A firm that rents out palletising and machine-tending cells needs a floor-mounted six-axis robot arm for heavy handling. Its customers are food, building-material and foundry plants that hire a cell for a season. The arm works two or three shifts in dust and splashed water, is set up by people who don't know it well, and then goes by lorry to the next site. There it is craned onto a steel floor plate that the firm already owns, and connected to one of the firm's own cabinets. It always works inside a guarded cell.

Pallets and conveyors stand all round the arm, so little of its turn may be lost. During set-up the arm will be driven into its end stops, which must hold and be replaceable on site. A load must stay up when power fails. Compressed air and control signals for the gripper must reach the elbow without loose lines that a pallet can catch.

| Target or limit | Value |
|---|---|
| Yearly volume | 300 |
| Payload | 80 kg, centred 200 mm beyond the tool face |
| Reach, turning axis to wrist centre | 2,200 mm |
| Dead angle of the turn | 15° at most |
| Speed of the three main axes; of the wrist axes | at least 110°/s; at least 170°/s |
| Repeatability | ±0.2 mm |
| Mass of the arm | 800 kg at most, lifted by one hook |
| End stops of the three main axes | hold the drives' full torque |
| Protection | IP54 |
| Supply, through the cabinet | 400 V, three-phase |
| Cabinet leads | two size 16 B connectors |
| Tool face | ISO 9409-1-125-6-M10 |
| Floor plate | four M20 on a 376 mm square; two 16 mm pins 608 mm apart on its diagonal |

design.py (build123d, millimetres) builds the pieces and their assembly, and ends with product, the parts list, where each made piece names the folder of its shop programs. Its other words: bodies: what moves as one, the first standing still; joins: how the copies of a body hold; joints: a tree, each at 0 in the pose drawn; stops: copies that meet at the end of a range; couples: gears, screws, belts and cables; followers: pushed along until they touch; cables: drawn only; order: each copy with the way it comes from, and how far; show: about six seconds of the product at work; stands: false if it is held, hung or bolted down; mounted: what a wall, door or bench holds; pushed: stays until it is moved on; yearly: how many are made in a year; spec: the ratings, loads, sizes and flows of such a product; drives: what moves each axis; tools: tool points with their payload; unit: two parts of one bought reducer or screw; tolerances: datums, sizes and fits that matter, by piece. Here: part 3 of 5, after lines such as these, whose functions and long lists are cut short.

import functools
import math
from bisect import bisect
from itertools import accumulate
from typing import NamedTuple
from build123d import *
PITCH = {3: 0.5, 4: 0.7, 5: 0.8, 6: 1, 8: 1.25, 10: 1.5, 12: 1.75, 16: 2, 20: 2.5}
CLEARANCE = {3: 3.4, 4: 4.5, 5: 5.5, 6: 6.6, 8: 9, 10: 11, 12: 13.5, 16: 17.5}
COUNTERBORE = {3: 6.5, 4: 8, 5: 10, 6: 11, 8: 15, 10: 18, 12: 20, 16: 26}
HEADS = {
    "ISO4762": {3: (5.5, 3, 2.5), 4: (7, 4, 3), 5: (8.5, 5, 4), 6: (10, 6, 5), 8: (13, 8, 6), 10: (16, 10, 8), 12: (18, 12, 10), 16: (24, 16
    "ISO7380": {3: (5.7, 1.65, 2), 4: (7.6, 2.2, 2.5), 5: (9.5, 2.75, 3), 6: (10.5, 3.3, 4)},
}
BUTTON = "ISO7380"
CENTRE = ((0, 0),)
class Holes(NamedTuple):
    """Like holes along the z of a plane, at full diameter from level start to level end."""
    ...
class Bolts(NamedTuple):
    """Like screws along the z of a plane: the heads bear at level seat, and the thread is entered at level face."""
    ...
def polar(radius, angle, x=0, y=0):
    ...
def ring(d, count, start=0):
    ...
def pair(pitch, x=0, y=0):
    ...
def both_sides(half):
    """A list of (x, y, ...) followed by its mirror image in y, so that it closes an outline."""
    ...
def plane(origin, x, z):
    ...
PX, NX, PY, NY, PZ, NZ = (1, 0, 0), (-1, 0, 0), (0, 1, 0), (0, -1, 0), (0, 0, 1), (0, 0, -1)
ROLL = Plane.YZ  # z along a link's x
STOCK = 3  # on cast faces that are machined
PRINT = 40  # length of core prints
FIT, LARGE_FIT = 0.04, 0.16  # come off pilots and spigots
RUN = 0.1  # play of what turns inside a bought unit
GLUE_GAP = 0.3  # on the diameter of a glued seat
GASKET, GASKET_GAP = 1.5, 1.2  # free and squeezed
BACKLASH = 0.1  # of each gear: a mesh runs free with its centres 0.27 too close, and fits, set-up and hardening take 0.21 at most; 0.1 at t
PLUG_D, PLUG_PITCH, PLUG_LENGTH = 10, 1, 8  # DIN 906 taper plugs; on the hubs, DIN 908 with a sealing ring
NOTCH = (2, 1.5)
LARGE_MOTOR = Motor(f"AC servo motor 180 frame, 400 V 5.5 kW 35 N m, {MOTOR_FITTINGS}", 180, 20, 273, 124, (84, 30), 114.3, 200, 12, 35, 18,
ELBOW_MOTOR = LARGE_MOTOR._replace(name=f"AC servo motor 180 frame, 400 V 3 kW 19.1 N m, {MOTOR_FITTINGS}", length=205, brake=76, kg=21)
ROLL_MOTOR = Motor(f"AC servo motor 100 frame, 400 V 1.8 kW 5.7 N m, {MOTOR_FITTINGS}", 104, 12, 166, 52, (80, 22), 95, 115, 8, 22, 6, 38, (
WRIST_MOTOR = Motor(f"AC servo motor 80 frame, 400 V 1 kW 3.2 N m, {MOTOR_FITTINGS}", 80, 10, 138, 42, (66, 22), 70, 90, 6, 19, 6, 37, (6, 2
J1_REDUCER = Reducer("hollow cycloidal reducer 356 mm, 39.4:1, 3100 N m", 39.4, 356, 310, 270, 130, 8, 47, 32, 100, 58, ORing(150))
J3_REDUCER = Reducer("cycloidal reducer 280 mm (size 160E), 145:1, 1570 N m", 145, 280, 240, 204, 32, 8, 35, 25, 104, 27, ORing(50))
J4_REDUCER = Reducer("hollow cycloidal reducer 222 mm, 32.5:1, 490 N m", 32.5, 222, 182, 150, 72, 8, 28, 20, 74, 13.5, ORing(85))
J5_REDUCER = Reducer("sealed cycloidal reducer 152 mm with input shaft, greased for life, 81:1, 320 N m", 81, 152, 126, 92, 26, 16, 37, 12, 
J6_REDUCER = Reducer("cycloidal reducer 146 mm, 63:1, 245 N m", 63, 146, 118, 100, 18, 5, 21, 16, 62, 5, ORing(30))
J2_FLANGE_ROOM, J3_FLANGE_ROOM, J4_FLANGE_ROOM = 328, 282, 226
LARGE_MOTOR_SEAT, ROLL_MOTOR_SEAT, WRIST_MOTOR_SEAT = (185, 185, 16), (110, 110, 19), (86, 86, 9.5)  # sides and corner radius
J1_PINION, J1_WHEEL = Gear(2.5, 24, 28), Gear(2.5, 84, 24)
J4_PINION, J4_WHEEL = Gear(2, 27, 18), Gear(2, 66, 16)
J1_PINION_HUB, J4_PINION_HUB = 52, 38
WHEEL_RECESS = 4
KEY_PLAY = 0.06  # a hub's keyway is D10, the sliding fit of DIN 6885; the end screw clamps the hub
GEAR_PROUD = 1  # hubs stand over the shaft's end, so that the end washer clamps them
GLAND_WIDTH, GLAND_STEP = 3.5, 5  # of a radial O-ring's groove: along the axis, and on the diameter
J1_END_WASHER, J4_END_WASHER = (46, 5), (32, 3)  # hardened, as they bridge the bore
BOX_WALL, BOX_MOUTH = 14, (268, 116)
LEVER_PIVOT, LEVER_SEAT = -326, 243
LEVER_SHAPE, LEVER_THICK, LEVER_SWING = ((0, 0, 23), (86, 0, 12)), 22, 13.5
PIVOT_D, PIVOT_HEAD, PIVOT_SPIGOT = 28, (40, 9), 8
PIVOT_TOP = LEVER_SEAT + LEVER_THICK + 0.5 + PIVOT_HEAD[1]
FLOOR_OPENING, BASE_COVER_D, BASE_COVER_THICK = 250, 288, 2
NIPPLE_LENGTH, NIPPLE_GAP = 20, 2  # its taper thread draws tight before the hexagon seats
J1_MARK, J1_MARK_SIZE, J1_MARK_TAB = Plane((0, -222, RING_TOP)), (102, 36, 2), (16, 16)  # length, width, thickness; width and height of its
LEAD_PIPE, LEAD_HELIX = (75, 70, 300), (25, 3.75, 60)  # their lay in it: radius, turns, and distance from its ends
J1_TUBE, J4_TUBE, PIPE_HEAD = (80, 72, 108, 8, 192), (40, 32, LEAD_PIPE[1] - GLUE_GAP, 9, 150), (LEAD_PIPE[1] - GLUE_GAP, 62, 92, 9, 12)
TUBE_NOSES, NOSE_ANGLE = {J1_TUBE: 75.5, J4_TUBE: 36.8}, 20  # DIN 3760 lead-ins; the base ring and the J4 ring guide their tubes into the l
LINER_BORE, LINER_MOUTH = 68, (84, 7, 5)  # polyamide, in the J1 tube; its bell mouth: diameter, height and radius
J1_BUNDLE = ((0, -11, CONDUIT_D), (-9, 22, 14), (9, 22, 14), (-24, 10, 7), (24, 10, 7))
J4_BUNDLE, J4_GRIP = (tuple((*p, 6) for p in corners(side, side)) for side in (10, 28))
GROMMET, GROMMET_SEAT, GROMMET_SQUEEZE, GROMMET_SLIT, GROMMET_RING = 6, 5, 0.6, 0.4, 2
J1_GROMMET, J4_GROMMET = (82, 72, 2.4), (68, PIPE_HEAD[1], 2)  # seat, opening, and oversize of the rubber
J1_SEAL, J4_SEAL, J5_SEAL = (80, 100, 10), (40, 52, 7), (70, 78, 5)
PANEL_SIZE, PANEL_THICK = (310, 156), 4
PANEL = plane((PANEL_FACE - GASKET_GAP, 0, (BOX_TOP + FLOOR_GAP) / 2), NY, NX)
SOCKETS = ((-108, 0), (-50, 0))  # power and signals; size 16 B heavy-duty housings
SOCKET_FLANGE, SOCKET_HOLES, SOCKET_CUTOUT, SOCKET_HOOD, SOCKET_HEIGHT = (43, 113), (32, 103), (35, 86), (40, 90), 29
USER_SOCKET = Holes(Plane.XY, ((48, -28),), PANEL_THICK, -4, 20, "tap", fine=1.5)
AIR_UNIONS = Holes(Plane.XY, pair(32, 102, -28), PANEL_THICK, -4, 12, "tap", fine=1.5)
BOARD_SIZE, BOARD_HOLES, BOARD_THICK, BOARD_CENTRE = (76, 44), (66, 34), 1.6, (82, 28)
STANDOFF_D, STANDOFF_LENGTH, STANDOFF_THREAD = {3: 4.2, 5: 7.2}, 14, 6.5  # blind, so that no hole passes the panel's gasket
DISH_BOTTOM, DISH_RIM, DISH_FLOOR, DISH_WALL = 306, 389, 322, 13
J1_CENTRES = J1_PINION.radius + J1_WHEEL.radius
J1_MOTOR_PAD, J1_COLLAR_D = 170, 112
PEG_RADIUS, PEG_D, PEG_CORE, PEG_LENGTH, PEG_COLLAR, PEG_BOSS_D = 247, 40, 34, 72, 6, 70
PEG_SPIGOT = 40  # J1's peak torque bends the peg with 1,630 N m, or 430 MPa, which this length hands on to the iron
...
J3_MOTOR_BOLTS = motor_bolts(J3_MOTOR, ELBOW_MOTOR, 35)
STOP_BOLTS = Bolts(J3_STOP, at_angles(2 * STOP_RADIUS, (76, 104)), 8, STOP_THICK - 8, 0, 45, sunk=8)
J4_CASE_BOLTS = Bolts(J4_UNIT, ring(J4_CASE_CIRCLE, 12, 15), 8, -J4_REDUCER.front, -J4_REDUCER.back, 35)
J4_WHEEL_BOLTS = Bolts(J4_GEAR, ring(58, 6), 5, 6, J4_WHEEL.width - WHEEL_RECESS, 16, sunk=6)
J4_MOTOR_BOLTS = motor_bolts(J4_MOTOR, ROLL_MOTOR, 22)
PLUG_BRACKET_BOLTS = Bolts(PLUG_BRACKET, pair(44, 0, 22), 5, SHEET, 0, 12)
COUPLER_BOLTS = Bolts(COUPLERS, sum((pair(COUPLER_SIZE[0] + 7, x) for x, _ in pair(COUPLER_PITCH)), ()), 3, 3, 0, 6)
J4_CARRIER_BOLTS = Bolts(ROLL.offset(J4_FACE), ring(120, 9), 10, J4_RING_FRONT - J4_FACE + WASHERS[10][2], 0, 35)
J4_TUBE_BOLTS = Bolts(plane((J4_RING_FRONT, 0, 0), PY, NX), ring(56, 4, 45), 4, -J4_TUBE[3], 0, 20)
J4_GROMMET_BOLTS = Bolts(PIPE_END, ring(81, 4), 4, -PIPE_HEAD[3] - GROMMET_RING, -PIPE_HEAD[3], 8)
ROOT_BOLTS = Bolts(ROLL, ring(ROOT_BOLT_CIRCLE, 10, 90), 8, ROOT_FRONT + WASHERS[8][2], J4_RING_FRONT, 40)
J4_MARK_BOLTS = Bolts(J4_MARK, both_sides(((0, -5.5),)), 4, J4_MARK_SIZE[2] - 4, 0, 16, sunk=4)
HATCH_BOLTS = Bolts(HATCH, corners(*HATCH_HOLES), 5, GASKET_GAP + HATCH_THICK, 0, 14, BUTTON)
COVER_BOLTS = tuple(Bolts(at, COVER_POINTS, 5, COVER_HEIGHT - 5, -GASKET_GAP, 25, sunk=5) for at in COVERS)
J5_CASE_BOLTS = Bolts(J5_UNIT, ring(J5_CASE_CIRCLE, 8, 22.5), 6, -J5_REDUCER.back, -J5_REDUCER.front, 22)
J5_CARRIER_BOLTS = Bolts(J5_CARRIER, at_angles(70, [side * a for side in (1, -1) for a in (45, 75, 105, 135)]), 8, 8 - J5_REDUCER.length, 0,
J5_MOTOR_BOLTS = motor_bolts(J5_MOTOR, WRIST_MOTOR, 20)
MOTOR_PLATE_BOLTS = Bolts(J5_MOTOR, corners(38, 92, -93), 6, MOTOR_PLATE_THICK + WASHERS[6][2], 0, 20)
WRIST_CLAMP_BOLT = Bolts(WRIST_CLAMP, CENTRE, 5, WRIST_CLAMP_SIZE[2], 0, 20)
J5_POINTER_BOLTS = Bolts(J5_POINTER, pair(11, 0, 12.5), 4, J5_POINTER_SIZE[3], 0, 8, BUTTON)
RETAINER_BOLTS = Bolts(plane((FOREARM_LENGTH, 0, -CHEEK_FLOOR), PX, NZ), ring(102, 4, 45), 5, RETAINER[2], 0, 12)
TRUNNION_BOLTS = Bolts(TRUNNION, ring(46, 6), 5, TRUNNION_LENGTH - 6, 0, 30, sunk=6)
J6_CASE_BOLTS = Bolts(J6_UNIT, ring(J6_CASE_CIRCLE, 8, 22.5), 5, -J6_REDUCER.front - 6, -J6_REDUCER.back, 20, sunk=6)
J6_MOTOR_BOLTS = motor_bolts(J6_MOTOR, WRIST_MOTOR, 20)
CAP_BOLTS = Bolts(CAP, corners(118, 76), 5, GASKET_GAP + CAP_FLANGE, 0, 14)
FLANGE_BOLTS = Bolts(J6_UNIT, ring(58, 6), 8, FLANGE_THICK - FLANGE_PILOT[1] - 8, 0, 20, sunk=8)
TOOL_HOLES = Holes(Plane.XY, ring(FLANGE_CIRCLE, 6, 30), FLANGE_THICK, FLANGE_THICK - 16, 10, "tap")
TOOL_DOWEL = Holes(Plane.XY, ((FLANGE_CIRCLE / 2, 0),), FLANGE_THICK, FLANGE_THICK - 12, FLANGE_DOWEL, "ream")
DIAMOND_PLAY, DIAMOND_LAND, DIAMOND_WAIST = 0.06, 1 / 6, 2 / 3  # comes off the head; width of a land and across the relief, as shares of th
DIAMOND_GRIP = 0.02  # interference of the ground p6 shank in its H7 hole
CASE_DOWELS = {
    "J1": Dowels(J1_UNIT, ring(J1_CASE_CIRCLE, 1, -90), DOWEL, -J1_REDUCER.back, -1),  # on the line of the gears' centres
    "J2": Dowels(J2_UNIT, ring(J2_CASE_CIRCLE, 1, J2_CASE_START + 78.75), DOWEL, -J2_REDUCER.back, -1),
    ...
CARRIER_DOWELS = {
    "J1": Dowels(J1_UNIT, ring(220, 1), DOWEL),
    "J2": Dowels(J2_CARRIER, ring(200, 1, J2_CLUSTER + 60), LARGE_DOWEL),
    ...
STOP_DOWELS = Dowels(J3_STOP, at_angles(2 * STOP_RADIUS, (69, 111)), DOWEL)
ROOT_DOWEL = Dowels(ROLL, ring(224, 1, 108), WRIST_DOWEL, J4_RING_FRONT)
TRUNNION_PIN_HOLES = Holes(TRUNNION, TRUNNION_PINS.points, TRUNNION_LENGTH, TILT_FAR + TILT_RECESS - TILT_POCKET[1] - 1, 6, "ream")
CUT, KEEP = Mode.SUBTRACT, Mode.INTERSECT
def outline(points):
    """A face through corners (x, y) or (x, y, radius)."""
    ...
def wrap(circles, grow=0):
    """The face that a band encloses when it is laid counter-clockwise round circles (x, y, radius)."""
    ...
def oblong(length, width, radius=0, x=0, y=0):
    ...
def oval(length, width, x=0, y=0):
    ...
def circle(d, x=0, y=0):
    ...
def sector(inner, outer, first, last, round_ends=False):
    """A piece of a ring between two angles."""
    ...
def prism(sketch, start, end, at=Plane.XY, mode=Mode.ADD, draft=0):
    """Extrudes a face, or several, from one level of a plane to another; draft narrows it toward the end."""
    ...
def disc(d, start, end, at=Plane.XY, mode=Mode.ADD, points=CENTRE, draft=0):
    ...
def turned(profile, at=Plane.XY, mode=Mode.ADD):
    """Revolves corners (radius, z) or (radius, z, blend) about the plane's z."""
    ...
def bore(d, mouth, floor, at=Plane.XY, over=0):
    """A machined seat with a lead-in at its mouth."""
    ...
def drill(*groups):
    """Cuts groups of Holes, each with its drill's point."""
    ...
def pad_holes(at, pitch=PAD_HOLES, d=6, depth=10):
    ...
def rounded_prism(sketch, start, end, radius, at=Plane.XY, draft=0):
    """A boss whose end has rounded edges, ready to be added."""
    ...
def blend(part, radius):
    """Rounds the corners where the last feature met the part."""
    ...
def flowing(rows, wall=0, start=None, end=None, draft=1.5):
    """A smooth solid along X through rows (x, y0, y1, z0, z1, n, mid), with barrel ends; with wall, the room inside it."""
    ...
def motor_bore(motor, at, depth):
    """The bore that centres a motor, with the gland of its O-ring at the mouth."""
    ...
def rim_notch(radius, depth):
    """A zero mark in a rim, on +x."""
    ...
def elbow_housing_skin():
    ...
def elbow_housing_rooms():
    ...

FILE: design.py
ELBOW_HOLES = (
    J3_CASE_BOLTS.tapped,
    J3_MOTOR_BOLTS.tapped,
    J4_CASE_BOLTS.tapped,
    J4_MOTOR_BOLTS.tapped,
    STOP_BOLTS.tapped,
    STOP_DOWELS.holes(-1),
    CASE_DOWELS["J3"].holes(-1),
    CASE_DOWELS["J4"].holes(-1),
    PLUG_BRACKET_BOLTS.tapped,
    FAR_BRACKET_BOLTS.tapped_through(SHROUD_WALL + 2),
    saddle_bolts(ELBOW_SADDLE).tapped,
    pointer_bolts(J4_POINTER).tapped,
    Holes(SIDE_PAD, SIDE_PAD_HOLES, 0, -7, 5, "tap"),
    Holes(Plane.XZ, POSTS, -POST_TOP, 16 - POST_TOP, 8, "tap"),
    *(pad_holes(at) for at in ELBOW_PADS),
)


def make_elbow_housing():
    with BuildPart() as elbow:
        add(elbow_housing_skin())
        add(elbow_housing_rooms(), mode=CUT)
        # J3: face, seat and pilot of the reducer's case, motor seat
        disc(LUG_CLEARANCE_D, ELBOW_NEAR, ELBOW_NEAR + STOCK + 1, mode=CUT)
        disc(J3_FLANGE_ROOM, J3_SEAT, ELBOW_NEAR + 1, mode=CUT)
        bore(J3_REDUCER.body_d, J3_SEAT, J3_BODY_END)
        prism(oblong(*LARGE_MOTOR_SEAT), 0, -STOCK - 1, J3_MOTOR, CUT)
        motor_bore(ELBOW_MOTOR, J3_MOTOR, J3_ROOM[1] + 1 - J3_MOTOR_SEAT)
        # J4: the same, and the seal of the cable tube
        disc(BARREL_D + 10, BARREL_FRONT, BARREL_FRONT + STOCK + 1, J4_AXIS, CUT)
        disc(J4_FLANGE_ROOM, J4_SEAT, BARREL_FRONT + 1, J4_AXIS, CUT)
        bore(J4_REDUCER.body_d, J4_SEAT, J4_BODY_END, J4_AXIS)
        prism(oblong(*ROLL_MOTOR_SEAT), 0, -STOCK - 1, J4_MOTOR, CUT)
        motor_bore(ROLL_MOTOR, J4_MOTOR, 8)
        bore(J4_SEAL[1], J4_MOTOR_SEAT - STOCK, J4_MOTOR_SEAT + J4_SEAL[2], J4_AXIS)
        prism(rim_notch(BARREL_D / 2, STOCK), BARREL_FRONT, BARREL_FRONT - J4_NOTCH, J4_AXIS, CUT)
        drill(J3_PLUGS, J4_PLUGS, *ELBOW_HOLES)
    return elbow.part


def hatch_recess(grow=0):
    return oblong(HATCH_SIZE[0] + 2 + 2 * grow, HATCH_SIZE[1] + 2 + 2 * grow, max(6 + grow, 0))


@functools.cache
def forearm_skin():
    with BuildPart() as forearm:
        add(flowing(FOREARM_ROWS, end=FOREARM_END))
        loft([ROLL.offset(x) * oblong(2 * h, 2 * w, 7) for x, h, w in BAND], ruled=True)
        blend(forearm, 3)
        for side in (1, -1):
            prism(wrap(COVER_SHAPE, 1), side * (FORK_HALF - 4), side * (COVER_SEAT + STOCK), J5_AXIS, draft=1)
            loft([J5_AXIS.offset(side * z) * circle(d, x) for x, d, z in COVER_BLEND], ruled=True)
        turned([(0, J4_RING_FRONT - STOCK), (J4_RING_D / 2, J4_RING_FRONT - STOCK), (J4_RING_D / 2, ROOT_FRONT, 2), (0, ROOT_FRONT)], ROLL)
        blend(forearm, 4)
        for at, size in FOREARM_PADS:
            add(rounded_prism(oval(size[0] + 2, size[1] + 2), -17, 0, 2, at, 3))
            blend(forearm, 2)
        prism(oblong(J4_MARK_SIZE[0] + 2, J4_MARK_SIZE[1] + 4, 2), -6, 0, J4_MARK)
        prism(oblong(J5_POINTER_SIZE[0] + 2, J5_POINTER_SIZE[1] + 4, 2, y=J5_POINTER_SIZE[1] / 2), -10, 0, J5_POINTER)
        add(rounded_prism(circle(CHEEK_BOSS_D), -12, 0, 1.5, CHEEK_BOSS))
        prism(hatch_recess(), STOCK, STOCK + 4, HATCH, CUT)
    return forearm.part


@functools.cache
def forearm_rooms():
    with BuildPart() as cores:
        add(flowing(FOREARM_ROWS[:-2], FOREARM_WALL))
        prism(oblong(100, 400, x=FORK_ROOT - BULKHEAD + 50), -200, 200, mode=CUT)
        prism(oblong(40, 400, x=ROOT_FRONT - 14), -200, 200, mode=CUT)
        disc(J4_RING_SPIGOT[0] - 2 * STOCK, J4_RING_FRONT - STOCK - PRINT, ROOT_FRONT + 10, ROLL)
        prism(oblong(400, 2 * FORK_HALF, 18, FORK_ROOT + 200), -140, 140, Plane.XZ)
        for side in (1, -1):
            prism(wrap(COVER_SHAPE, -COVER_RIM), side * (CHEEK_FLOOR + STOCK), side * (COVER_SEAT + PRINT), J5_AXIS)
        disc(J5_REDUCER.body_d - 2 * STOCK, 0, COVER_SEAT, J5_AXIS)
        disc(J5_SEAL[1] - 2 * STOCK, 0, -COVER_SEAT, J5_AXIS)
        prism(oblong(*HATCH_WINDOW, 10), STOCK - 30, STOCK + 25, HATCH)
    return cores.part


def cheek_floor(grow=0):
    """The machined floor of a belt room, which ends over the motor's window."""
    return wrap(COVER_SHAPE, grow - COVER_RIM - 0.5)


BELT_SIDE_HOLES = (COVER_BOLTS[0].tapped, J5_CASE_BOLTS.tapped, MOTOR_PLATE_BOLTS.tapped, CASE_DOWELS["J5"].holes(1))
FAR_SIDE_HOLES = (COVER_BOLTS[1].tapped, RETAINER_BOLTS.tapped, WRIST_CLAMP_BOLT.tapped)
FOREARM_JIG_HOLES = (ROOT_DOWEL.holes(1), HATCH_BOLTS.tapped, J4_MARK_BOLTS.tapped, J5_POINTER_BOLTS.tapped, *(pad_holes(at, depth=8) for at, _ in FOREARM_PADS))


def make_forearm():
    with BuildPart() as forearm:
        add(forearm_skin())
        add(forearm_rooms(), mode=CUT)
        disc(J4_RING_D + 10, J4_RING_FRONT, J4_RING_FRONT - STOCK - 1, ROLL, CUT)
        disc(J4_RING_SPIGOT[0], J4_RING_FRONT, J4_RING_FRONT + J4_RING_SPIGOT[1] + 1, ROLL, CUT)
        bore(J4_RING_SPIGOT[0] + GLAND_STEP, J4_RING_FRONT, J4_RING_FRONT + GLAND_WIDTH, ROLL)
        for side in (1, -1):
            prism(wrap(COVER_SHAPE, 3), side * COVER_SEAT, side * (COVER_SEAT + STOCK + 1), J5_AXIS, CUT)
            prism(cheek_floor(), side * CHEEK_FLOOR, side * (CHEEK_FLOOR + STOCK + 1), J5_AXIS, CUT)
        prism(hatch_recess(), 0, STOCK + 1, HATCH, CUT)
        bore(J5_REDUCER.body_d, CHEEK_FLOOR, FORK_HALF - 1, J5_AXIS)
        bore(J5_BEARING[1], -CHEEK_FLOOR, BEARING_SEAT, J5_AXIS)
        disc(J5_SEAL[1], BEARING_SEAT, 1 - FORK_HALF, J5_AXIS, CUT)
        drill(ROOT_BOLTS.clear, *BELT_SIDE_HOLES, *FAR_SIDE_HOLES, *FOREARM_JIG_HOLES)
    return forearm.part


COVER_JACK_HOLES = Holes(Plane.XY, COVER_JACKS, COVER_HEIGHT, -3, 6, "tap", (7, 4))


@functools.cache
def side_cover_skin():
    with BuildPart() as cover:
        inset, step, slope = COVER_STEP
        add(rounded_prism(wrap(COVER_SHAPE), -STOCK, step, COVER_EDGE, draft=1.5))
        add(rounded_prism(wrap(COVER_SHAPE, -inset), step, COVER_HEIGHT, 2 * COVER_EDGE, draft=slope))
        add(rounded_prism(wrap(COVER_SHAPE, -COVER_RIM), -STOCK, COVER_HEIGHT - COVER_WALL, 4, draft=3), mode=CUT)
    return cover.part


def make_side_cover():
    with BuildPart() as cover:
        add(side_cover_skin())
        prism(wrap(COVER_SHAPE, 2), 0, -STOCK - 1, mode=CUT)
        drill(COVER_BOLTS[0].own.clear, COVER_JACK_HOLES)
    return cover.part


TILT_NEAR = J5_FACE + TILT_RECESS
CARRIER_THREADS = J5_CARRIER_BOLTS.tapped_through(J5_FACE - TILT_POCKET[2])
TRUNNION_THREADS = TRUNNION_BOLTS.tapped_through(TILT_POCKET[1] - TILT_FAR - TILT_RECESS)


@functools.cache
def tilt_housing_skin():
    with BuildPart() as tilt:
        body = oblong(2 * TILT_HALF, TILT_NEAR - TILT_FAR - 4, 12, y=(TILT_NEAR + TILT_FAR) / 2)
        add(rounded_prism(body, TILT_REAR - STOCK, NOSE_CONE[1][1] - 4, 8, ROLL))
        prism(oblong(TILT_EARS[0], CAP_SIZE[1] + 2, 14), STOCK, -TILT_EARS[1], CAP)
        turned([(0, NOSE_CONE[0][1]), NOSE_CONE[0], (*NOSE_CONE[1], 6), (NOSE_CONE[1][0], J6_SEAT + STOCK), (0, J6_SEAT + STOCK)], ROLL)
        blend(tilt, 4)
        disc(J5_REDUCER.carrier_d + 10, J5_FACE - 4, TILT_NEAR + STOCK)
        disc(TRUNNION_RECESS + 8, TILT_FAR + 6, TILT_FAR - STOCK)
        prism(oblong(NOSE_MARK_SIZE[0] + STOCK, NOSE_MARK_SIZE[1], x=(STOCK - NOSE_MARK_SIZE[0]) / 2), -8, 0, NOSE_MARK)
        add(rounded_prism(circle(NOSE_BOSS_D), -10, 0, 1.5, NOSE_BOSS))
    return tilt.part


@functools.cache
def tilt_housing_rooms():
    with BuildPart() as core:
        width, far, near = TILT_POCKET
        prism(oblong(width, near - far, 8, y=(near + far) / 2), TILT_REAR - PRINT, J6_MOTOR_SEAT - STOCK, ROLL)
        motor, pilot = WRIST_MOTOR.pilot / 2 - STOCK, J6_REDUCER.body_d / 2 - STOCK
        turned([(0, 0), (motor, 0), (motor, NOSE_CONE[0][1] + 6), (pilot, J6_BODY_END - 12, 6), (pilot, J6_SEAT + PRINT), (0, J6_SEAT + PRINT)], ROLL)
    return core.part


def make_tilt_housing():
    with BuildPart() as tilt:
        add(tilt_housing_skin())
        add(tilt_housing_rooms(), mode=CUT)
        # J6 seats, front and rear
        disc(J6_REDUCER.flange_d + 10, J6_SEAT, J6_SEAT + STOCK + 1, ROLL, CUT)
        bore(J6_REDUCER.body_d, J6_SEAT, J6_BODY_END, ROLL)
        motor_bore(WRIST_MOTOR, J6_MOTOR, J6_BODY_END - J6_MOTOR_SEAT)
        prism(oblong(160, 160), 0, STOCK + 1, CAP, CUT)
        prism(oblong(*WRIST_MOTOR_SEAT), 0, -STOCK - 1, J6_MOTOR, CUT)
        # J5 seats: carrier on the near side, trunnion on the far side
        disc(J5_REDUCER.carrier_d + 12, TILT_NEAR, TILT_NEAR + STOCK + 1, mode=CUT)
        bore(J5_REDUCER.carrier_d, TILT_NEAR, J5_FACE)
        disc(TRUNNION_RECESS + 10, TILT_FAR, TILT_FAR - STOCK - 1, mode=CUT)
        bore(TRUNNION_RECESS, TILT_FAR, TILT_FAR + TILT_RECESS)
        disc(TRUNNION_BORE, TILT_FAR, TILT_POCKET[1] + 1, mode=CUT)
        prism(oblong(2 * NOSE_MARK_SIZE[0] + 2, NOTCH[0]), 0, -NOTCH[1], NOSE_MARK, CUT)
        drill(J6_CASE_BOLTS.tapped, J6_MOTOR_BOLTS.tapped, CAP_BOLTS.tapped, CARRIER_THREADS, TRUNNION_THREADS, TRUNNION_PIN_HOLES, *J6_PLUGS, CARRIER_DOWELS["J5"].holes(1), CASE_DOWELS["J6"].holes(-1))
    return tilt.part


def cap_flange():
    return oblong(TILT_EARS[0], CAP_SIZE[1] - 16, 8)


@functools.cache
def wrist_cap_skin():
    with BuildPart() as cap:
        add(rounded_prism(oblong(*CAP_SIZE, 8), -STOCK, CAP_HEIGHT, 2.5, draft=1))
        prism(cap_flange(), -STOCK, CAP_FLANGE, draft=2)
        prism(oblong(CAP_PANEL[0], 6, 1.5, y=3 - CAP_SIZE[1] / 2 - CAP_PANEL[2]), -STOCK, CAP_PANEL[1], draft=1)
        add(rounded_prism(oblong(CAP_SIZE[0] - 2 * CAP_WALL, CAP_SIZE[1] - 2 * CAP_WALL, 5), -STOCK, CAP_HEIGHT - CAP_WALL, 2, draft=1), mode=CUT)
    return cap.part


def make_wrist_cap():
    with BuildPart() as cap:
        add(wrist_cap_skin())
        prism(oblong(160, 160), 0, -STOCK - 1, mode=CUT)
        drill(CAP_BOLTS.own.clear)
    return cap.part


# ---------------------------------------------------------------- turned and milled pieces

C = 0.5  # chamfer on small edges


def keyway(motor, start, end):
    """DIN 6885 keyway toward +x."""
    width, depth = motor.key
    prism(oblong(motor.shaft / 2 + depth, width + KEY_PLAY, x=(motor.shaft / 2 + depth) / 2), start, end, mode=CUT)


def tooth_gaps(gear):
    """The gaps of an involute spur gear of 20 degrees, the first on +x."""
    pressure = math.radians(20)
    base, root, tip = gear.radius * math.cos(pressure), gear.radius - 1.25 * gear.module, gear.radius + 1.2 * gear.module
    involute = lambda angle: math.tan(angle) - angle
    half = lambda r: math.degrees(math.pi / (2 * gear.teeth) + BACKLASH / (2 * gear.radius) - involute(pressure) + involute(math.acos(min(base / r, 1))))
    blend = 0.15 * gear.module
    radii = [root + blend + (tip - root - blend) * k / 4 for k in range(5)]
    upper, lower = ([Vector(*polar(r, s * half(r))) for r in radii] for s in (1, -1))
    feet = [Vector(*polar(root, s * (half(radii[0]) - math.degrees(0.8 * blend / root)))) for s in (1, -1)]
    gap = Face(Wire([Edge.make_spline(lower), Edge.make_line(lower[-1], upper[-1]), Edge.make_spline(upper), *Wire.make_polygon([upper[0], *feet, lower[0]], close=False).edges()]))
    return [Rot(0, 0, 360 * k / gear.teeth) * gap for k in range(gear.teeth)]


def hub_length(motor):
    return motor.tip - motor.collar + GEAR_PROUD


def pinion_profile(gear, motor, hub_d, stock=0):
    """Outside and bore of a pinion's blank; z = 0 lies on the shaft's shoulder."""
    length, r, tip = hub_length(motor), motor.shaft / 2 - stock, gear.radius + gear.module
    outside = [(hub_d / 2 - C, 0), (hub_d / 2, C), (hub_d / 2, length - gear.width), (tip - C, length - gear.width), (tip, length - gear.width + C), (tip, length - C), (tip - C, length)]
    return outside, [(r + C, length), (r, length - C), (r, C), (r + C, 0)]


def pinion(gear, motor, hub_d):
    with BuildPart() as part:
        turned(sum(pinion_profile(gear, motor, hub_d), []))
        prism(tooth_gaps(gear), hub_length(motor) - gear.width - 1, hub_length(motor) + 1, mode=CUT)
        keyway(motor, 0, hub_length(motor))
    return part.part


def make_j1_pinion():
    return pinion(J1_PINION, LARGE_MOTOR, J1_PINION_HUB)


def make_j4_pinion():
    return pinion(J4_PINION, ROLL_MOTOR, J4_PINION_HUB)


def sleeve_bore(tube):
    return tube[0] + 4


def wheel_profile(gear, reducer, tube, stock=0):
    """Outside and bore of a centre gear's blank, whose recess sits on the reducer's input sleeve."""
    tip, pilot, r, floor = gear.radius + gear.module, reducer.input_d / 2 - stock, sleeve_bore(tube) / 2, gear.width - WHEEL_RECESS
    return [(tip - C, 0), (tip, C), (tip, gear.width - C), (tip - C, gear.width)], [(pilot + C, gear.width), (pilot, gear.width - C), (pilot, floor), (r, floor), (r, 0)]


def centre_gear(gear, reducer, tube, bolts):
    with BuildPart() as part:
        turned(sum(wheel_profile(gear, reducer, tube), []))
        prism(tooth_gaps(gear), -1, gear.width + 1, mode=CUT)
        drill(bolts.own.clear)
    return part.part


def make_j1_centre_gear():
    return centre_gear(J1_WHEEL, J1_REDUCER, J1_TUBE, J1_WHEEL_BOLTS)


def make_j4_centre_gear():
    return centre_gear(J4_WHEEL, J4_REDUCER, J4_TUBE, J4_WHEEL_BOLTS)


def pulley_radius(teeth):
    return teeth * BELT_PITCH / (2 * math.pi) - PITCH_LINE


def pulley_groove(teeth):
    """The groove on +x: a round root, flanks that open outward, and rounded tips."""
    r, flank = pulley_radius(teeth), math.radians(GROOVE_FLANK)
    apex, tip, land = r - GROOVE_DEPTH + GROOVE_ROOT - GROOVE_ROOT / math.sin(flank), r - 0.1, 0.48 * BELT_PITCH
    return outline(both_sides(((apex, 0, GROOVE_ROOT), (tip, (apex - tip) * math.tan(flank), GROOVE_TIP), (r, -land), (r + 2, -land))))


MOTOR_PULLEY_LENGTH, DRIVEN_PULLEY_LENGTH = hub_length(WRIST_MOTOR), PULLEY_TOP - DRIVEN_COLLAR


def pulley_profile(teeth, length, flanged):
    r, tip, flange, low = WRIST_MOTOR.shaft / 2, pulley_radius(teeth), PULLEY_FLANGE[0] / 2, length - PULLEY_FACE
    hub = [(PULLEY_HUB_D / 2 - C, 0), (PULLEY_HUB_D / 2, C), (PULLEY_HUB_D / 2, low - PULLEY_FLANGE[1]), (flange, low - PULLEY_FLANGE[1]), (flange, low), (tip, low)]
    return [*(hub if flanged else [(tip, 0)]), (tip, length)], [(r + C, length), (r, length - C), (r, C), (r + C, 0)]


def pulley(teeth, length, flanged):
    with BuildPart() as part:
        turned(sum(pulley_profile(teeth, length, flanged), []))
        prism([Rot(0, 0, 360 * k / teeth) * pulley_groove(teeth) for k in range(teeth)], length - PULLEY_FACE, length + 1, mode=CUT)
        keyway(WRIST_MOTOR, 0, length)
    return part.part


def make_motor_pulley():
    return pulley(MOTOR_PULLEY, MOTOR_PULLEY_LENGTH, True)


def make_driven_pulley():
    return pulley(DRIVEN_PULLEY, DRIVEN_PULLEY_LENGTH, False)

def nose_length(tube, stock=0):
    return ((tube[0] - FIT - TUBE_NOSES[tube]) / 2 + stock) / math.tan(math.radians(NOSE_ANGLE))


def tube_profile(tube, stock=0):
    """A cable tube stands on z = 0 with its flange below. The mouths of J4's are broken for the leads; J1's has a liner."""
    r, inner, flange, thick, length = (tube[0] - FIT) / 2 + stock, tube[1] / 2, tube[2] / 2, tube[3], tube[4]
    top, bottom = (1, 3) if tube is J4_TUBE else (C, 1)
    outside = [(flange - C, -thick), (flange, C - thick), (flange, 0), (r, 0), (r, length - nose_length(tube, stock)), (TUBE_NOSES[tube] / 2, length)]
    return outside, [(inner + top, length), (inner, length - top), (inner, bottom - thick), (inner + bottom, -thick)]


def cable_tube(tube, bolts):
    with BuildPart() as part:
        turned(sum(tube_profile(tube), []))
        drill(bolts.own.clear)
    return part.part


def make_j1_cable_tube():
    return cable_tube(J1_TUBE, J1_TUBE_BOLTS)


def make_j4_cable_tube():
    return cable_tube(J4_TUBE, J4_TUBE_BOLTS)


def make_tube_liner():
    """It keeps the harness off the steel of the J1 tube, under whose flange its bell mouth lies."""
    r, inner, length, (mouth, height, radius) = (J1_TUBE[1] - GLUE_GAP) / 2, LINER_BORE / 2, J1_TUBE[3] + J1_TUBE[4], LINER_MOUTH
    with BuildPart() as part:
        turned([(inner, -height, radius), (mouth / 2, -height, 2), (mouth / 2, 0), (r, 0), (r, length, C), (inner, length, 1)])
    return part.part


def make_lead_pipe():
    return tube(*LEAD_PIPE[:2], 0, LEAD_PIPE[2])


def pipe_head_profile():
    """Its spigot stands on z = 0, and the J4 grommet sits in its flange below."""
    (r, inner, flange), (thick, length), seat = (d / 2 for d in PIPE_HEAD[:3]), PIPE_HEAD[3:], J4_GROMMET[0] / 2
    outside = [(flange - C, -thick), (flange, C - thick), (flange, 0), (r, 0), (r, length - C), (r - C, length)]
    return outside, [(inner + 2, length), (inner, length - 2), (inner, GROMMET_SEAT - thick), (seat, GROMMET_SEAT - thick), (seat, C - thick), (seat + C, -thick)]


PIPE_HEAD_HOLES = J4_GROMMET_BOLTS.own.tapped_through(PIPE_HEAD[3])


def make_pipe_head():
    with BuildPart() as part:
        turned(sum(pipe_head_profile(), []))
        drill(PIPE_HEAD_HOLES)
    return part.part


def j4_ring_profile():
    r, spigot, top, carrier, tube = J4_RING_D / 2, (J4_RING_SPIGOT[0] - LARGE_FIT) / 2, J4_RING_FRONT + J4_RING_SPIGOT[1], J4_REDUCER.carrier_d / 2, J4_TUBE[0] / 2
    outside = [(r - 1, J4_RING_BACK), (r, J4_RING_BACK + 1), (r, J4_RING_FRONT - 1), (r - 1, J4_RING_FRONT), (spigot, J4_RING_FRONT), (spigot, top - C), (spigot - C, top)]
    gland = [(tube + GLAND_STEP / 2 + C, J4_RING_FRONT), (tube + GLAND_STEP / 2, J4_RING_FRONT - C), (tube + GLAND_STEP / 2, J4_RING_FRONT - GLAND_WIDTH), (tube, J4_RING_FRONT - GLAND_WIDTH)]
    inside = [(spigot - 8, top), (spigot - 8, J4_RING_FRONT), *gland, (tube, J4_FACE), (carrier, J4_FACE), (carrier, J4_RING_BACK + C), (carrier + C, J4_RING_BACK)]
    return outside, inside


# The ring stands along z, at the heights that it has along the forearm; its y points to the near side
J4_RING_NOTCH = plane((0, 0, 0), PY, PZ)
J4_RING_HOLES = (
    J4_CARRIER_BOLTS._replace(at=Plane.XY.offset(J4_FACE), seat=J4_RING_FRONT - J4_FACE).clear,
    CARRIER_DOWELS["J4"]._replace(at=Plane.XY.offset(J4_FACE)).holes(1),
    ROOT_DOWEL.own.holes(-1),
    ROOT_BOLTS.own.tapped_through(J4_RING_FRONT - J4_RING_BACK),
    J4_TUBE_BOLTS._replace(at=plane((0, 0, J4_RING_FRONT), PX, NZ)).tapped,
)


def make_j4_ring():
    with BuildPart() as part:
        turned(sum(j4_ring_profile(), []))
        prism(rim_notch(J4_RING_D / 2, NOTCH[1]), J4_RING_BACK, J4_RING_BACK + J4_NOTCH, J4_RING_NOTCH, CUT)
        drill(*J4_RING_HOLES)
    return part.part


def tool_flange_profile():
    r, pilot, carrier, floor = FLANGE_D / 2, FLANGE_PILOT[0] / 2, J6_REDUCER.carrier_d / 2, FLANGE_THICK - FLANGE_PILOT[1]
    rim, back = FLANGE_RIM[0] / 2, FLANGE_THICK - FLANGE_RIM[1]
    outside = [(r - 1, -FLANGE_RECESS), (r, 1 - FLANGE_RECESS), (r, back), (rim - C, back), (rim, back + C), (rim, FLANGE_THICK - 1), (rim - 1, FLANGE_THICK)]
    return outside, [(pilot + C, FLANGE_THICK), (pilot, FLANGE_THICK - C), (pilot, floor), (0, floor), (0, 0), (carrier, 0), (carrier, C - FLANGE_RECESS), (carrier + C, -FLANGE_RECESS)]


def make_tool_flange():
    with BuildPart() as part:
        turned(sum(tool_flange_profile(), []))
        prism(oblong(2 * (FLANGE_THICK - FLANGE_RIM[1] - FLANGE_FLAT.origin.Z), 40), 0, 2, FLANGE_FLAT, CUT)  # it ends at the rim
        drill(FLANGE_BOLTS.own.clear, TOOL_HOLES, TOOL_DOWEL, CARRIER_DOWELS["J6"].own.holes(1), pointer_bolts(FLANGE_FLAT, J6_POINTER_SIZE).tapped)
    return part.part


JOURNAL_D, JOURNAL_START = J5_BEARING[0] + 0.01, TRUNNION_LENGTH - 1 - BEARING_FLOAT - J5_BEARING[2]  # k5


def trunnion_profile(stock=0):
    """From the tilt housing outward: the O-ring's rebate, the seal's track, the bearing's shoulder and its journal."""
    rebate, track, shoulder, journal, r = TRUNNION_RING.bore / 2, J5_SEAL[0] / 2, TRUNNION_SHOULDER / 2, JOURNAL_D / 2, TRUNNION_BORE / 2
    outside = [(rebate, 0), (rebate, TRUNNION_RING.depth), (track - C, TRUNNION_RING.depth), (track + stock, TRUNNION_RING.depth + C + stock), (track + stock, JOURNAL_START - 1)]
    outside += [(shoulder, JOURNAL_START - 1), (shoulder, JOURNAL_START), (journal + stock, JOURNAL_START), (journal + stock, TRUNNION_LENGTH - C - stock), (journal - C, TRUNNION_LENGTH)]
    return outside, [(r + 1, TRUNNION_LENGTH), (r, TRUNNION_LENGTH - 1), (r, 1), (r + 1, 0)]


def make_trunnion():
    with BuildPart() as part:
        turned(sum(trunnion_profile(), []))
        drill(TRUNNION_BOLTS.own.clear, TRUNNION_PIN_HOLES._replace(at=Plane.XY))
    return part.part


def post_profile(d, spigot, length, head_d, top, bolt):
    """A headed pin that one central screw draws onto the floor of its bore, which begins at z = 0."""
    r, hole, sink = d / 2, CLEARANCE[bolt.d] / 2, COUNTERBORE[bolt.d] / 2
    outside = [(r - C, -spigot), (r, C - spigot), (r, length), (head_d / 2, length), (head_d / 2, top - 1), (head_d / 2 - 1, top)]
    return outside, [(sink, top), (sink, bolt.seat), (hole, bolt.seat), (hole, -spigot)]


PEG_PROFILE = post_profile(PEG_CORE - FIT, PEG_SPIGOT, PEG_LENGTH - PEG_COLLAR, PEG_D, PEG_LENGTH, PEG_BOLT)
PIVOT_PROFILE = post_profile(PIVOT_D - 2 * FIT, PIVOT_SPIGOT, PIVOT_TOP - LEVER_SEAT - PIVOT_HEAD[1], PIVOT_HEAD[0], PIVOT_TOP - LEVER_SEAT, PIVOT_BOLT)


def make_stop_peg():
    with BuildPart() as part:
        turned(sum(PEG_PROFILE, []))
    return part.part


def make_lever_pivot():
    with BuildPart() as part:
        turned(sum(PIVOT_PROFILE, []))
    return part.part


def make_stop_lever():
    with BuildPart() as part:
        prism(wrap(LEVER_SHAPE), 0, LEVER_THICK)
        disc(PIVOT_D, 0, LEVER_THICK, mode=CUT)
    return part.part


def stop_arc(grow=0):
    half = STOP_SPAN / 2 + math.degrees(grow / STOP_ARC[0])
    return sector(STOP_ARC[0] - grow, STOP_ARC[1] + grow, 90 - half, 90 + half)


STOP_TOP_HOLES = (STOP_BOLTS.own.clear, pointer_bolts(STOP_POINTER).tapped)


def make_j3_stop():
    with BuildPart() as part:
        prism(stop_arc(), 0, STOP_THICK)
        drill(STOP_DOWELS.own.holes(1), *STOP_TOP_HOLES)
    return part.part


def j4_mark_plan(grow=0):
    length, width, _, finger, _ = J4_MARK_SIZE
    tip, side = -length / 2 - finger, width / 2 - C
    return wrap(both_sides(((tip + C, 0, C), (tip + J4_MARK_TIP, -side, C), (length / 2 - C, -side, C))), grow)


def make_j4_mark():
    """The finger that points to J4's zero on the elbow housing."""
    length, width, height, finger, gap = J4_MARK_SIZE
    with BuildPart() as part:
        prism(j4_mark_plan(), 0, height)
        prism(oblong(finger, width, x=-(length + finger) / 2), 0, gap, mode=CUT)
        drill(J4_MARK_BOLTS.own.clear)
    return part.part


# ---------------------------------------------------------------- pieces cut from sheet: each has a flat outline, its cut-outs and its drilled holes


def clearances(*bolts):
    return [circle(CLEARANCE[b.d], *p) for b in bolts for p in b.points]


class Blank(NamedTuple):
    shape: Face
    thickness: float
    cutouts: list = ()
    holes: tuple = ()


def plate(blank):
    with BuildPart() as part:
        prism(blank.shape, 0, blank.thickness)
        if blank.cutouts:
            prism(list(blank.cutouts), 0, blank.thickness, mode=CUT)
        if blank.holes:
            drill(*blank.holes)
    return part.part


def tapped_sheet(points, d, thickness):
    return Holes(Plane.XY, tuple(points), thickness, -2.5 * PITCH[d], d, "tap")


def standoff_points(*bolts):
    """Where the standoffs of these screws stand on the panel."""
    return tuple(tuple(PANEL.to_local_coords(place.position))[:2] for b in bolts for place in b.places)


STANDOFFS = {3: standoff_points(BOARD_BOLTS, BATTERY_BOLTS), 5: standoff_points(EARTH_BOLTS[1])}


def panel_blank():
    standoffs = (Holes(Plane.XY, points, PANEL_THICK, -2, STANDOFF_D[d], "ream") for d, points in STANDOFFS.items())
    holes = (tapped_sheet(SOCKET_BOLTS.points, 4, PANEL_THICK), *standoffs, USER_SOCKET, AIR_UNIONS)
    return Blank(oblong(*PANEL_SIZE, 6), PANEL_THICK, [*clearances(PANEL_BOLTS), *(oblong(*SOCKET_CUTOUT, 2, *c) for c in SOCKETS)], holes)


def panel_gasket_blank():
    return Blank(oblong(PANEL_SIZE[0] - 4, PANEL_SIZE[1] - 4, 6), GASKET, [*clearances(PANEL_BOLTS), oblong(*BOX_MOUTH, 12)])


def base_cover_blank():
    return Blank(circle(BASE_COVER_D), BASE_COVER_THICK, clearances(BASE_COVER_BOLTS))


def base_gasket_blank():
    return Blank(circle(BASE_COVER_D), GASKET, [*clearances(BASE_COVER_BOLTS), circle(FLOOR_OPENING)])


def cover_gasket_blank():
    return Blank(wrap(COVER_SHAPE), GASKET, [*clearances(COVER_BOLTS[0]), wrap(COVER_SHAPE, -COVER_RIM)])


def hatch_blank():
    return Blank(oblong(*HATCH_SIZE, 5), HATCH_THICK, clearances(HATCH_BOLTS))


def hatch_gasket_blank():
    return Blank(oblong(*HATCH_SIZE, 5), GASKET, [*clearances(HATCH_BOLTS), oblong(*HATCH_WINDOW, 10)])


def cap_gasket_blank():
    shape = oblong(*CAP_SIZE, 8).fuse(cap_flange()).clean().face()
    return Blank(shape, GASKET, [*clearances(CAP_BOLTS), oblong(CAP_SIZE[0] - 2 * CAP_WALL, CAP_SIZE[1] - 2 * CAP_WALL, 5)])


def grommet_blank(grommet, bundle):
    d = grommet[0] + grommet[2]
    slits = [Pos(x, y) * Rot(0, 0, math.degrees(math.atan2(y, x))) * oblong(d, GROMMET_SLIT, x=d / 2) for x, y, _ in bundle]
    return Blank(circle(d).cut(*slits, *(circle(across - GROMMET_SQUEEZE, x, y) for x, y, across in bundle)).face(), GROMMET)


def j1_grommet_ring_blank():
    """Its flat clears the J1 motor."""
    shape = circle(J1_COLLAR_D - 2) - oblong(J1_COLLAR_D, 40, y=J1_CENTRES - LARGE_MOTOR.frame / 2 + 19)
    return Blank(shape.face(), GROMMET_RING, [*clearances(J1_GROMMET_BOLTS), circle(J1_GROMMET[1])])


def j4_grommet_ring_blank():
    return Blank(circle(PIPE_HEAD[2]), GROMMET_RING, [*clearances(J4_GROMMET_BOLTS), circle(J4_GROMMET[1])])


def saddle_plate_blank():
    return Blank(oblong(*SADDLE_PLATE[:2], 6), SADDLE_PLATE[2], clearances(saddle_bolts(Plane.XY)))


def arm_bracket_blank():
    saddle = [(y, x) for x, y in pair(SADDLE_HOLES)]
    return Blank(oblong(*ARM_BRACKET_SIZE, 8, ARM_BRACKET_SHIFT), SHEET, clearances(ARM_BRACKET_BOLTS[0]), (tapped_sheet(saddle, SADDLE_SCREW, SHEET),))


def motor_plate_blank():
    end, half = MOTOR_PLATE_END
    slots = [oval(*MOTOR_PLATE_SLOT, *p) for p in MOTOR_PLATE_BOLTS.points]
    shape = wrap([(0, 0, MOTOR_PLATE_R), (8 - end, half - 8, 8), (8 - end, 8 - half, 8)])
    return Blank(shape, MOTOR_PLATE_THICK, [*slots, circle(WRIST_MOTOR.pilot + 0.3)], (tapped_sheet(J5_MOTOR_BOLTS.points, 6, MOTOR_PLATE_THICK),))


def bearing_retainer_blank():
    return Blank(circle(RETAINER[1]), RETAINER[2], [*clearances(RETAINER_BOLTS), circle(RETAINER[0])])


def pointer_blank(size=POINTER):
    shape = outline(both_sides(((-6, -11, 3), (6, -11, 3), (7, -5), (size[0], 0, 1))))
    return Blank(shape, size[1], clearances(pointer_bolts(Plane.XY)))


def end_washer_blank(size, motor):
    return Blank(circle(size[0]), size[1], [circle(CLEARANCE[motor.end_screw])])


def make_connector_panel():
    return plate(panel_blank())


def make_panel_gasket():
    return plate(panel_gasket_blank())


def make_base_cover():
    return plate(base_cover_blank())


def make_base_gasket():
    return plate(base_gasket_blank())


def make_cover_gasket():
    return plate(cover_gasket_blank())


def make_hatch():
    return plate(hatch_blank())


def make_hatch_gasket():
    return plate(hatch_gasket_blank())


def make_j1_grommet():
    return plate(grommet_blank(J1_GROMMET, J1_BUNDLE))


def make_j4_grommet():
    return plate(grommet_blank(J4_GROMMET, J4_GRIP))


def make_j1_grommet_ring():
    return plate(j1_grommet_ring_blank())


def make_j4_grommet_ring():
    return plate(j4_grommet_ring_blank())


def make_cap_gasket():
    return plate(cap_gasket_blank())


def make_saddle_plate():
    return plate(saddle_plate_blank())


def make_j6_pointer():
    return plate(pointer_blank(J6_POINTER_SIZE))


def make_arm_bracket():
    return plate(arm_bracket_blank())


def make_motor_plate():
    return plate(motor_plate_blank())


def make_bearing_retainer():
    return plate(bearing_retainer_blank())


def make_pointer():
    return plate(pointer_blank())


def make_j1_end_washer():
    return plate(end_washer_blank(J1_END_WASHER, LARGE_MOTOR))


def make_j4_end_washer():
    return plate(end_washer_blank(J4_END_WASHER, ROLL_MOTOR))


def make_pulley_flange():
    return plate(end_washer_blank(PULLEY_FLANGE, WRIST_MOTOR))


def make_battery_board():
    return plate(Blank(oblong(*BOARD_SIZE), BOARD_THICK, [circle(3.2, *p) for p in BOARD_BOLTS.points]))


class Angle(NamedTuple):
    """A bracket with one bend: the foot lies on z = 0 toward +y, the upright stands on y = 0."""

    thickness: float
    foot: tuple  # width, length
    upright: tuple  # its corners (x, z, radius) above the bend, from +x to -x
    bolts: Bolts
    tapped: tuple = ()  # in the upright: (x, z)
    thread: int = 0
    ports: tuple = ()
    plan: tuple = ()  # corners of a foot that is wider than the bend, from -x to +x

    @property
    def radius(self):
        return 1.25 * self.thickness

    @property
    def foot_corners(self):
        return self.plan or ((-self.foot[0] / 2, self.foot[1], 4), (self.foot[0] / 2, self.foot[1], 4))

    @property
    def holes(self):
        return (Holes(Plane.XZ, self.tapped, 0, -self.thickness - 2.5 * PITCH[self.thread], self.thread, "tap"), *self.ports) if self.tapped else ()


def angle_bracket(angle):
    t, half, bend = angle.thickness, angle.foot[0] / 2, angle.radius + angle.thickness
    with BuildPart() as part:
        prism(outline([*angle.foot_corners, (half, bend), (-half, bend)]), 0, t)
        prism(Pos(bend, bend) * sector(angle.radius, bend, 180, 270), -half, half, Plane.YZ)
        prism(outline([(half, bend), *angle.upright, (-half, bend)]), 0, -t, Plane.XZ)
        prism(clearances(angle.bolts), 0, t, mode=CUT)
        if angle.holes:
            drill(*angle.holes)
    return part.part


def side_bracket_angle():
    (left, right, low, high), half = SIDE_BRACKET_PLATE, SIDE_BRACKET_FOOT[0] / 2
    upright = ((half, low), (right, low), (right, high, 5), (left, high, 8), (left, low, 8), (-half, low, 2))
    return Angle(SHEET, SIDE_BRACKET_FOOT, upright, SIDE_BRACKET_BOLTS, tuple((x, z) for x in SIDE_SADDLES for z, _ in pair(SADDLE_HOLES, RUN_HEIGHT - DISH_RIM)), SADDLE_SCREW)


def rear_bracket_angle():
    half = REAR_BRACKET_FOOT[0] / 2
    holes = tuple((0, z) for z, _ in pair(SADDLE_HOLES, REAR_SADDLE))
    return Angle(SHEET, REAR_BRACKET_FOOT, ((half, REAR_BRACKET_TOP, 8), (-half, REAR_BRACKET_TOP, 8)), REAR_BRACKET_BOLTS, holes, SADDLE_SCREW)


def plug_bracket_angle():
    half, (edge, start) = PLUG_BRACKET_FOOT[0] / 2, PLUG_BRACKET_TAB
    upright = ((half, start, 3), (edge, start, 6), (edge, PLUG_BRACKET_TOP, 8), (half - 3, PLUG_BRACKET_TOP, 8), (half - 12, PLUG_BRACKET_TOP - 20, 8), (-half, PLUG_BRACKET_TOP - 20, 8))
    return Angle(SHEET, PLUG_BRACKET_FOOT, upright, PLUG_BRACKET_BOLTS, tuple((x, COUPLER_HEIGHT) for x, _ in COUPLER_BOLTS.points), 3, (USER_OUTLET, AIR_OUTLETS))


def j5_pointer_angle():
    width, foot, height, thickness = J5_POINTER_SIZE
    return Angle(thickness, (width, foot), ((width / 2, height / 2), (0, height, 1), (-width / 2, height / 2)), J5_POINTER_BOLTS)


def j1_mark_angle():
    """It lies under two of the base ring's screws; its tip, behind the turret's pointer, is J1's zero."""
    (length, width, thickness), (tab, height) = J1_MARK_SIZE, J1_MARK_TAB
    half = ((tab / 2, 9, 2), (length / 2, 16, 3), (length / 2, width, 3))
    plan = (*((-x, *rest) for x, *rest in half), *reversed(half))
    return Angle(thickness, (tab, width), ((tab / 2, height / 2), (0, height, 1), (-tab / 2, height / 2)), MARK_BOLTS, plan=plan)


def make_j1_mark():
    return angle_bracket(j1_mark_angle())


def make_j5_pointer():
    return angle_bracket(j5_pointer_angle())


def make_side_bracket():
    return angle_bracket(side_bracket_angle())


def make_rear_bracket():
    return angle_bracket(rear_bracket_angle())


def make_plug_bracket():
    return angle_bracket(plug_bracket_angle())


# ---------------------------------------------------------------- bought units


def hexagon(across):
    return outline(ring(across / math.cos(math.radians(30)), 6))


@functools.cache
def make_screw(standard, d, length):
    head, height, key = HEADS[standard][d]
    r, lead = d / 2, min(0.12 * d, 0.6)
    crown = [(head / 2, 0.15 * height), (0.41 * head, 0.62 * height), (0.26 * head, height)] if standard == BUTTON else [(head / 2, 0.9 * height), (head / 2 - 0.1 * height, height)]
    with BuildPart() as screw:
        turned([(0, -length), (r - lead, -length), (r, lead - length), (r, 0), (head / 2, 0), *crown, (0, height)])
        prism(hexagon(key), 0.45 * height, height, mode=CUT)
    return screw.part


def make_taper_plug():
    """DIN 906: it seals in its thread. The taper is left out, and so is the filter of a drain plug."""
    with BuildPart() as plug:
        turned([(0, -PLUG_LENGTH), (PLUG_D / 2 - C, -PLUG_LENGTH), (PLUG_D / 2, C - PLUG_LENGTH), (PLUG_D / 2, 0), (0, 0)])
        prism(hexagon(5), -4, 0, mode=CUT)
    return plug.part


def make_hub_plug():
    with BuildPart() as plug:
        turned([(0, -PLUG_LENGTH), (PLUG_D / 2, -PLUG_LENGTH), (PLUG_D / 2, 0), (7, 0), (7, 2.5), (6.5, 3), (0, 3)])
        prism(hexagon(5), -2, 3, mode=CUT)
    return plug.part


def make_hose_nipple():
    """Push-in fitting, with z = 0 on the mouth of its hole."""
    with BuildPart() as nipple:
        disc(PLUG_D, -PLUG_LENGTH, NIPPLE_GAP)
        prism(hexagon(14), NIPPLE_GAP, NIPPLE_GAP + 6)
        disc(13, NIPPLE_GAP + 6, NIPPLE_LENGTH)
        disc(10, NIPPLE_LENGTH, NIPPLE_GAP + 4, mode=CUT)
        disc(7, NIPPLE_LENGTH, -PLUG_LENGTH, mode=CUT)
    return nipple.part


def dowel(d, length):
    with BuildPart() as part:
        disc(d, 0, length)
        chamfer(part.edges().filter_by(GeomType.CIRCLE), d / 10)
    return part.part


def diamond_pin(d, length):
    """Its round shank is pressed in; the head, which is its upper half, bears on two lands toward +y and -y."""
    r, land, waist = (d - DIAMOND_PLAY) / 2, DIAMOND_LAND * d / 2, DIAMOND_WAIST * d / 2
    edge = math.sqrt(r * r - land * land)
    rhombus = outline(both_sides(((-waist, 0), (0, -edge * waist / (waist - land)), (waist, 0))))
    with BuildPart() as part:
        add(dowel(d + DIAMOND_GRIP, length))
        prism(circle(d + 2).cut(circle(2 * r) & rhombus).face(), length / 2, length, mode=CUT)
    return part.part


def buffer(size, bolts):
    """Polyurethane bonded to a steel back, on which the screws bear."""
    with BuildPart() as part:
        prism(oblong(*size[:2], 2), 0, size[2])
        drill(bolts.own.clear)
    return part.part


def tube(outside, inside, start, end):
    with BuildPart() as part:
        disc(outside, start, end)
        disc(inside, start, end, mode=CUT)
    return part.part


def o_ring(size):
    with BuildPart() as part:
        Torus((size.bore + size.cord) / 2, size.cord / 2)
    return part.part


def face_groove(size, centre=(0, 0)):
    """Cuts an O-ring's groove into the face z = 0."""
    add(Pos(*centre) * tube(size.bore + 7 * size.cord / 3, size.bore - size.cord / 3, -size.depth, 0), mode=CUT)


def lip_seal(size):
    """The lip is drawn 0.3 into its track, the rubber rim 0.15 into its bore."""
    r, outer, width = size[0] / 2, size[1] / 2 + 0.15, size[2]
    t = min(1, (size[1] - size[0]) / 12)
    with BuildPart() as seal:
        turned([(r + t, 0), (outer, 0), (outer, width), (outer - 1.5 * t, width), (outer - 1.5 * t, 2 * t), (r + 2.5 * t, 2 * t), (r + 2 * t, width - t), (r + 0.6 * t, width - t), (r - 0.3, width - 2.2 * t), (r + t, 2 * t)])
    return seal.part


def motor_section(motor):
    """The housing's outline: ribbed sides, and channels at the corners for the flange screws."""
    side, notch = 0.475 * motor.frame, motor.points[0][0] - COUNTERBORE[motor.screw] / 2 - 1.5
    step = notch / 3.5
    ribs = [(side - deep, y + dy) for y in (-2.25 * step, -0.75 * step, 0.75 * step, 2.25 * step) for deep, dy in ((0, -step / 4), (step / 5, -step / 4), (step / 5, step / 4), (0, step / 4))]
    quarter = [(side, -notch), *ribs, (side, notch), (notch, notch, COUNTERBORE[motor.screw] / 2)]
    return outline([(*polar(math.hypot(x, y), math.degrees(math.atan2(y, x)) + 90 * k), *rest) for k in range(4) for x, y, *rest in quarter])


def motor_inside(motor):
    """The rotor's diameter, the shaft's behind its shoulder, and where the magnets begin and end."""
    return 0.52 * motor.frame, motor.shaft + 6, -motor.flange - 10, motor.brake - motor.length + 10


def motor_stator(motor):
    rotor, journal, front, rear = motor_inside(motor)
    with BuildPart() as stator:
        prism(oblong(motor.frame, motor.frame, 0.15 * motor.frame if motor is ROLL_MOTOR else 0.09 * motor.frame), -motor.flange, 0)
        prism(motor_section(motor), motor.brake - motor.length, -motor.flange)
        turned([(0, 0), ((motor.pilot - FIT) / 2, 0), ((motor.pilot - FIT) / 2, motor.pilot_length - C), (motor.pilot / 2 - C, motor.pilot_length), (0, motor.pilot_length)])
        disc(rotor + 1, front, rear, mode=CUT)
        disc(journal + RUN, motor.pilot_length, -motor.length, mode=CUT)
        prism([circle(CLEARANCE[motor.screw], *p) for p in motor.points], -motor.flange, 0, mode=CUT)
    return stator.part


def end_thread(motor):
    return Holes(Plane.XY, CENTRE, motor.tip, motor.tip - 3 * motor.end_screw, motor.end_screw, "tap")


def keyed_shaft_end(motor, start):
    """The shaft's end with its parallel key."""
    r, end = motor.shaft / 2 - 0.01, start + motor.tip - motor.collar
    turned([(0, start), (r, start), (r, end - C), (r - C, end), (0, end)])
    prism(oval(end - start - 4, motor.key[0] - FIT, (start + end) / 2), r - 3, r + motor.key[1] - 0.3, plane((0, 0, 0), PZ, PX))


def motor_rotor(motor):
    rotor, journal, front, rear = motor_inside(motor)
    middle = motor.brake / 2 - motor.length
    with BuildPart() as part:
        disc(journal, -motor.length, motor.collar)
        disc(rotor, rear + RUN, front - RUN)
        disc(0.6 * motor.frame, middle - 3, middle + 3)  # brake disc
        disc(0.3 * motor.shaft, -motor.length, -motor.length - motor.cap[1] / 2)
        disc(0.6 * motor.cap[0], -motor.length - motor.cap[1] / 2, -motor.length - motor.cap[1] / 2 + 1.5)  # code disc
        keyed_shaft_end(motor, motor.collar)
        drill(end_thread(motor))
    return part.part

def plug_levels(motor):
    """Where the power and the encoder socket stand: x of its face, and z."""
    return (0.475 * motor.frame + 0.3 * motor.plug[1], 0.55 * motor.brake - motor.length), (motor.cap[0] / 2 + 2, -motor.length - motor.cap[1] / 2)


def motor_brake(motor):
    middle, (face, level) = motor.brake / 2 - motor.length, plug_levels(motor)[0]
    with BuildPart() as brake:
        prism(motor_section(motor), -motor.length, motor.brake - motor.length)
        prism(oblong(motor.plug[0] + 10, motor.plug[0] + 10, 3, level), 0.4 * motor.frame, face, plane((0, 0, 0), PZ, PX))
        if motor is LARGE_MOTOR:
            prism(oblong(80, 50, 2, y=middle), 0.4 * motor.frame, 0.5 * motor.frame, Plane.XZ)  # lid of the brake's terminals
        disc(0.6 * motor.frame + 2, middle - 3.3, middle + 3.3, mode=CUT)
        disc(motor_inside(motor)[1] + 1, -motor.length, motor.brake - motor.length, mode=CUT)
    return brake.part


def motor_encoder(motor):
    (d, height), (face, level) = motor.cap, plug_levels(motor)[1]
    with BuildPart() as encoder:
        add(rounded_prism(circle(d), -motor.length, -motor.length - height, 3))
        prism(oblong(height - 6, height + 4, 2, level), 0.4 * d, face, plane((0, 0, 0), PZ, PX))
        disc(0.75 * d, -motor.length, 4 - motor.length - height, mode=CUT)
    return encoder.part


def angled_plug(d, length):
    """A keyed circular plug on z = 0, with its coupling nut; the lead leaves toward +x."""
    with BuildPart() as plug:
        turned([(0, 0), (d / 2, 0), (d / 2, 0.3 * length), (0.42 * d, 0.3 * length), (0.42 * d, length, 0.15 * d), (0, length)])
        disc(0.7 * d, 0, 0.8 * d, plane((0, 0, length - d / 2), PY, PX))
    return plug.part


def plug_sizes(motor):
    """Diameter and length of the power plug and of the encoder plug."""
    return (motor.plug[0], 0.7 * motor.plug[1]), (min(motor.plug[0], 20), min(0.7 * motor.plug[1], 36))


def plug_planes(at, motor, turns):
    """Where a motor's two plugs stand; each is turned from the shaft's direction toward its lead."""
    return [Plane(at.location * plane((x, 0, z), PZ, PX).location * Rot(0, 0, turn)) for (x, z), turn in zip(plug_levels(motor), turns)]


def reducer_levels(reducer):
    """Depths of the disc room's two ends, and the widths of a main bearing and of the seal."""
    span = reducer.length - reducer.nose - 2
    return -round(reducer.nose + 0.32 * span), -round(reducer.nose + 0.64 * span), round(0.16 * span), round(0.12 * span)


def reducer_posts(reducer):
    if reducer is J5_REDUCER:
        return J5_CARRIER_BOLTS.points, 15
    return ring((reducer.carrier_d + reducer.input_d) / 2, 6, 30), 0.2 * (reducer.carrier_d - reducer.input_d)


def pin_circle(reducer):
    return (reducer.bore + reducer.carrier_d) / 2


def oring_level(reducer):
    return -reducer.front + 7 if reducer is J5_REDUCER else -reducer.back - 7


def reducer_case(reducer, *holes):
    front, rear, _, _ = reducer_levels(reducer)
    body, flange, end = (reducer.body_d - FIT) / 2, reducer.flange_d / 2, 2 - reducer.length
    with BuildPart() as case:
        outside = [(body - 1, -reducer.nose), (body, -reducer.nose - 1), (body, -reducer.front), (flange - 1, -reducer.front), (flange, -reducer.front - 1), (flange, -reducer.back), (body, -reducer.back), (body, end + 1), (body - 1, end)]
        turned([*outside, (reducer.bore / 2, end), (reducer.bore / 2, rear), (pin_circle(reducer) / 2, rear), (pin_circle(reducer) / 2, front), (reducer.bore / 2, front), (reducer.bore / 2, -reducer.nose)])
        add(tube(reducer.body_d + 1, reducer.body_d - GLAND_STEP, *(oring_level(reducer) + s * GLAND_WIDTH / 2 for s in (-1, 1))), mode=CUT)
        drill(*holes)
    return case.part
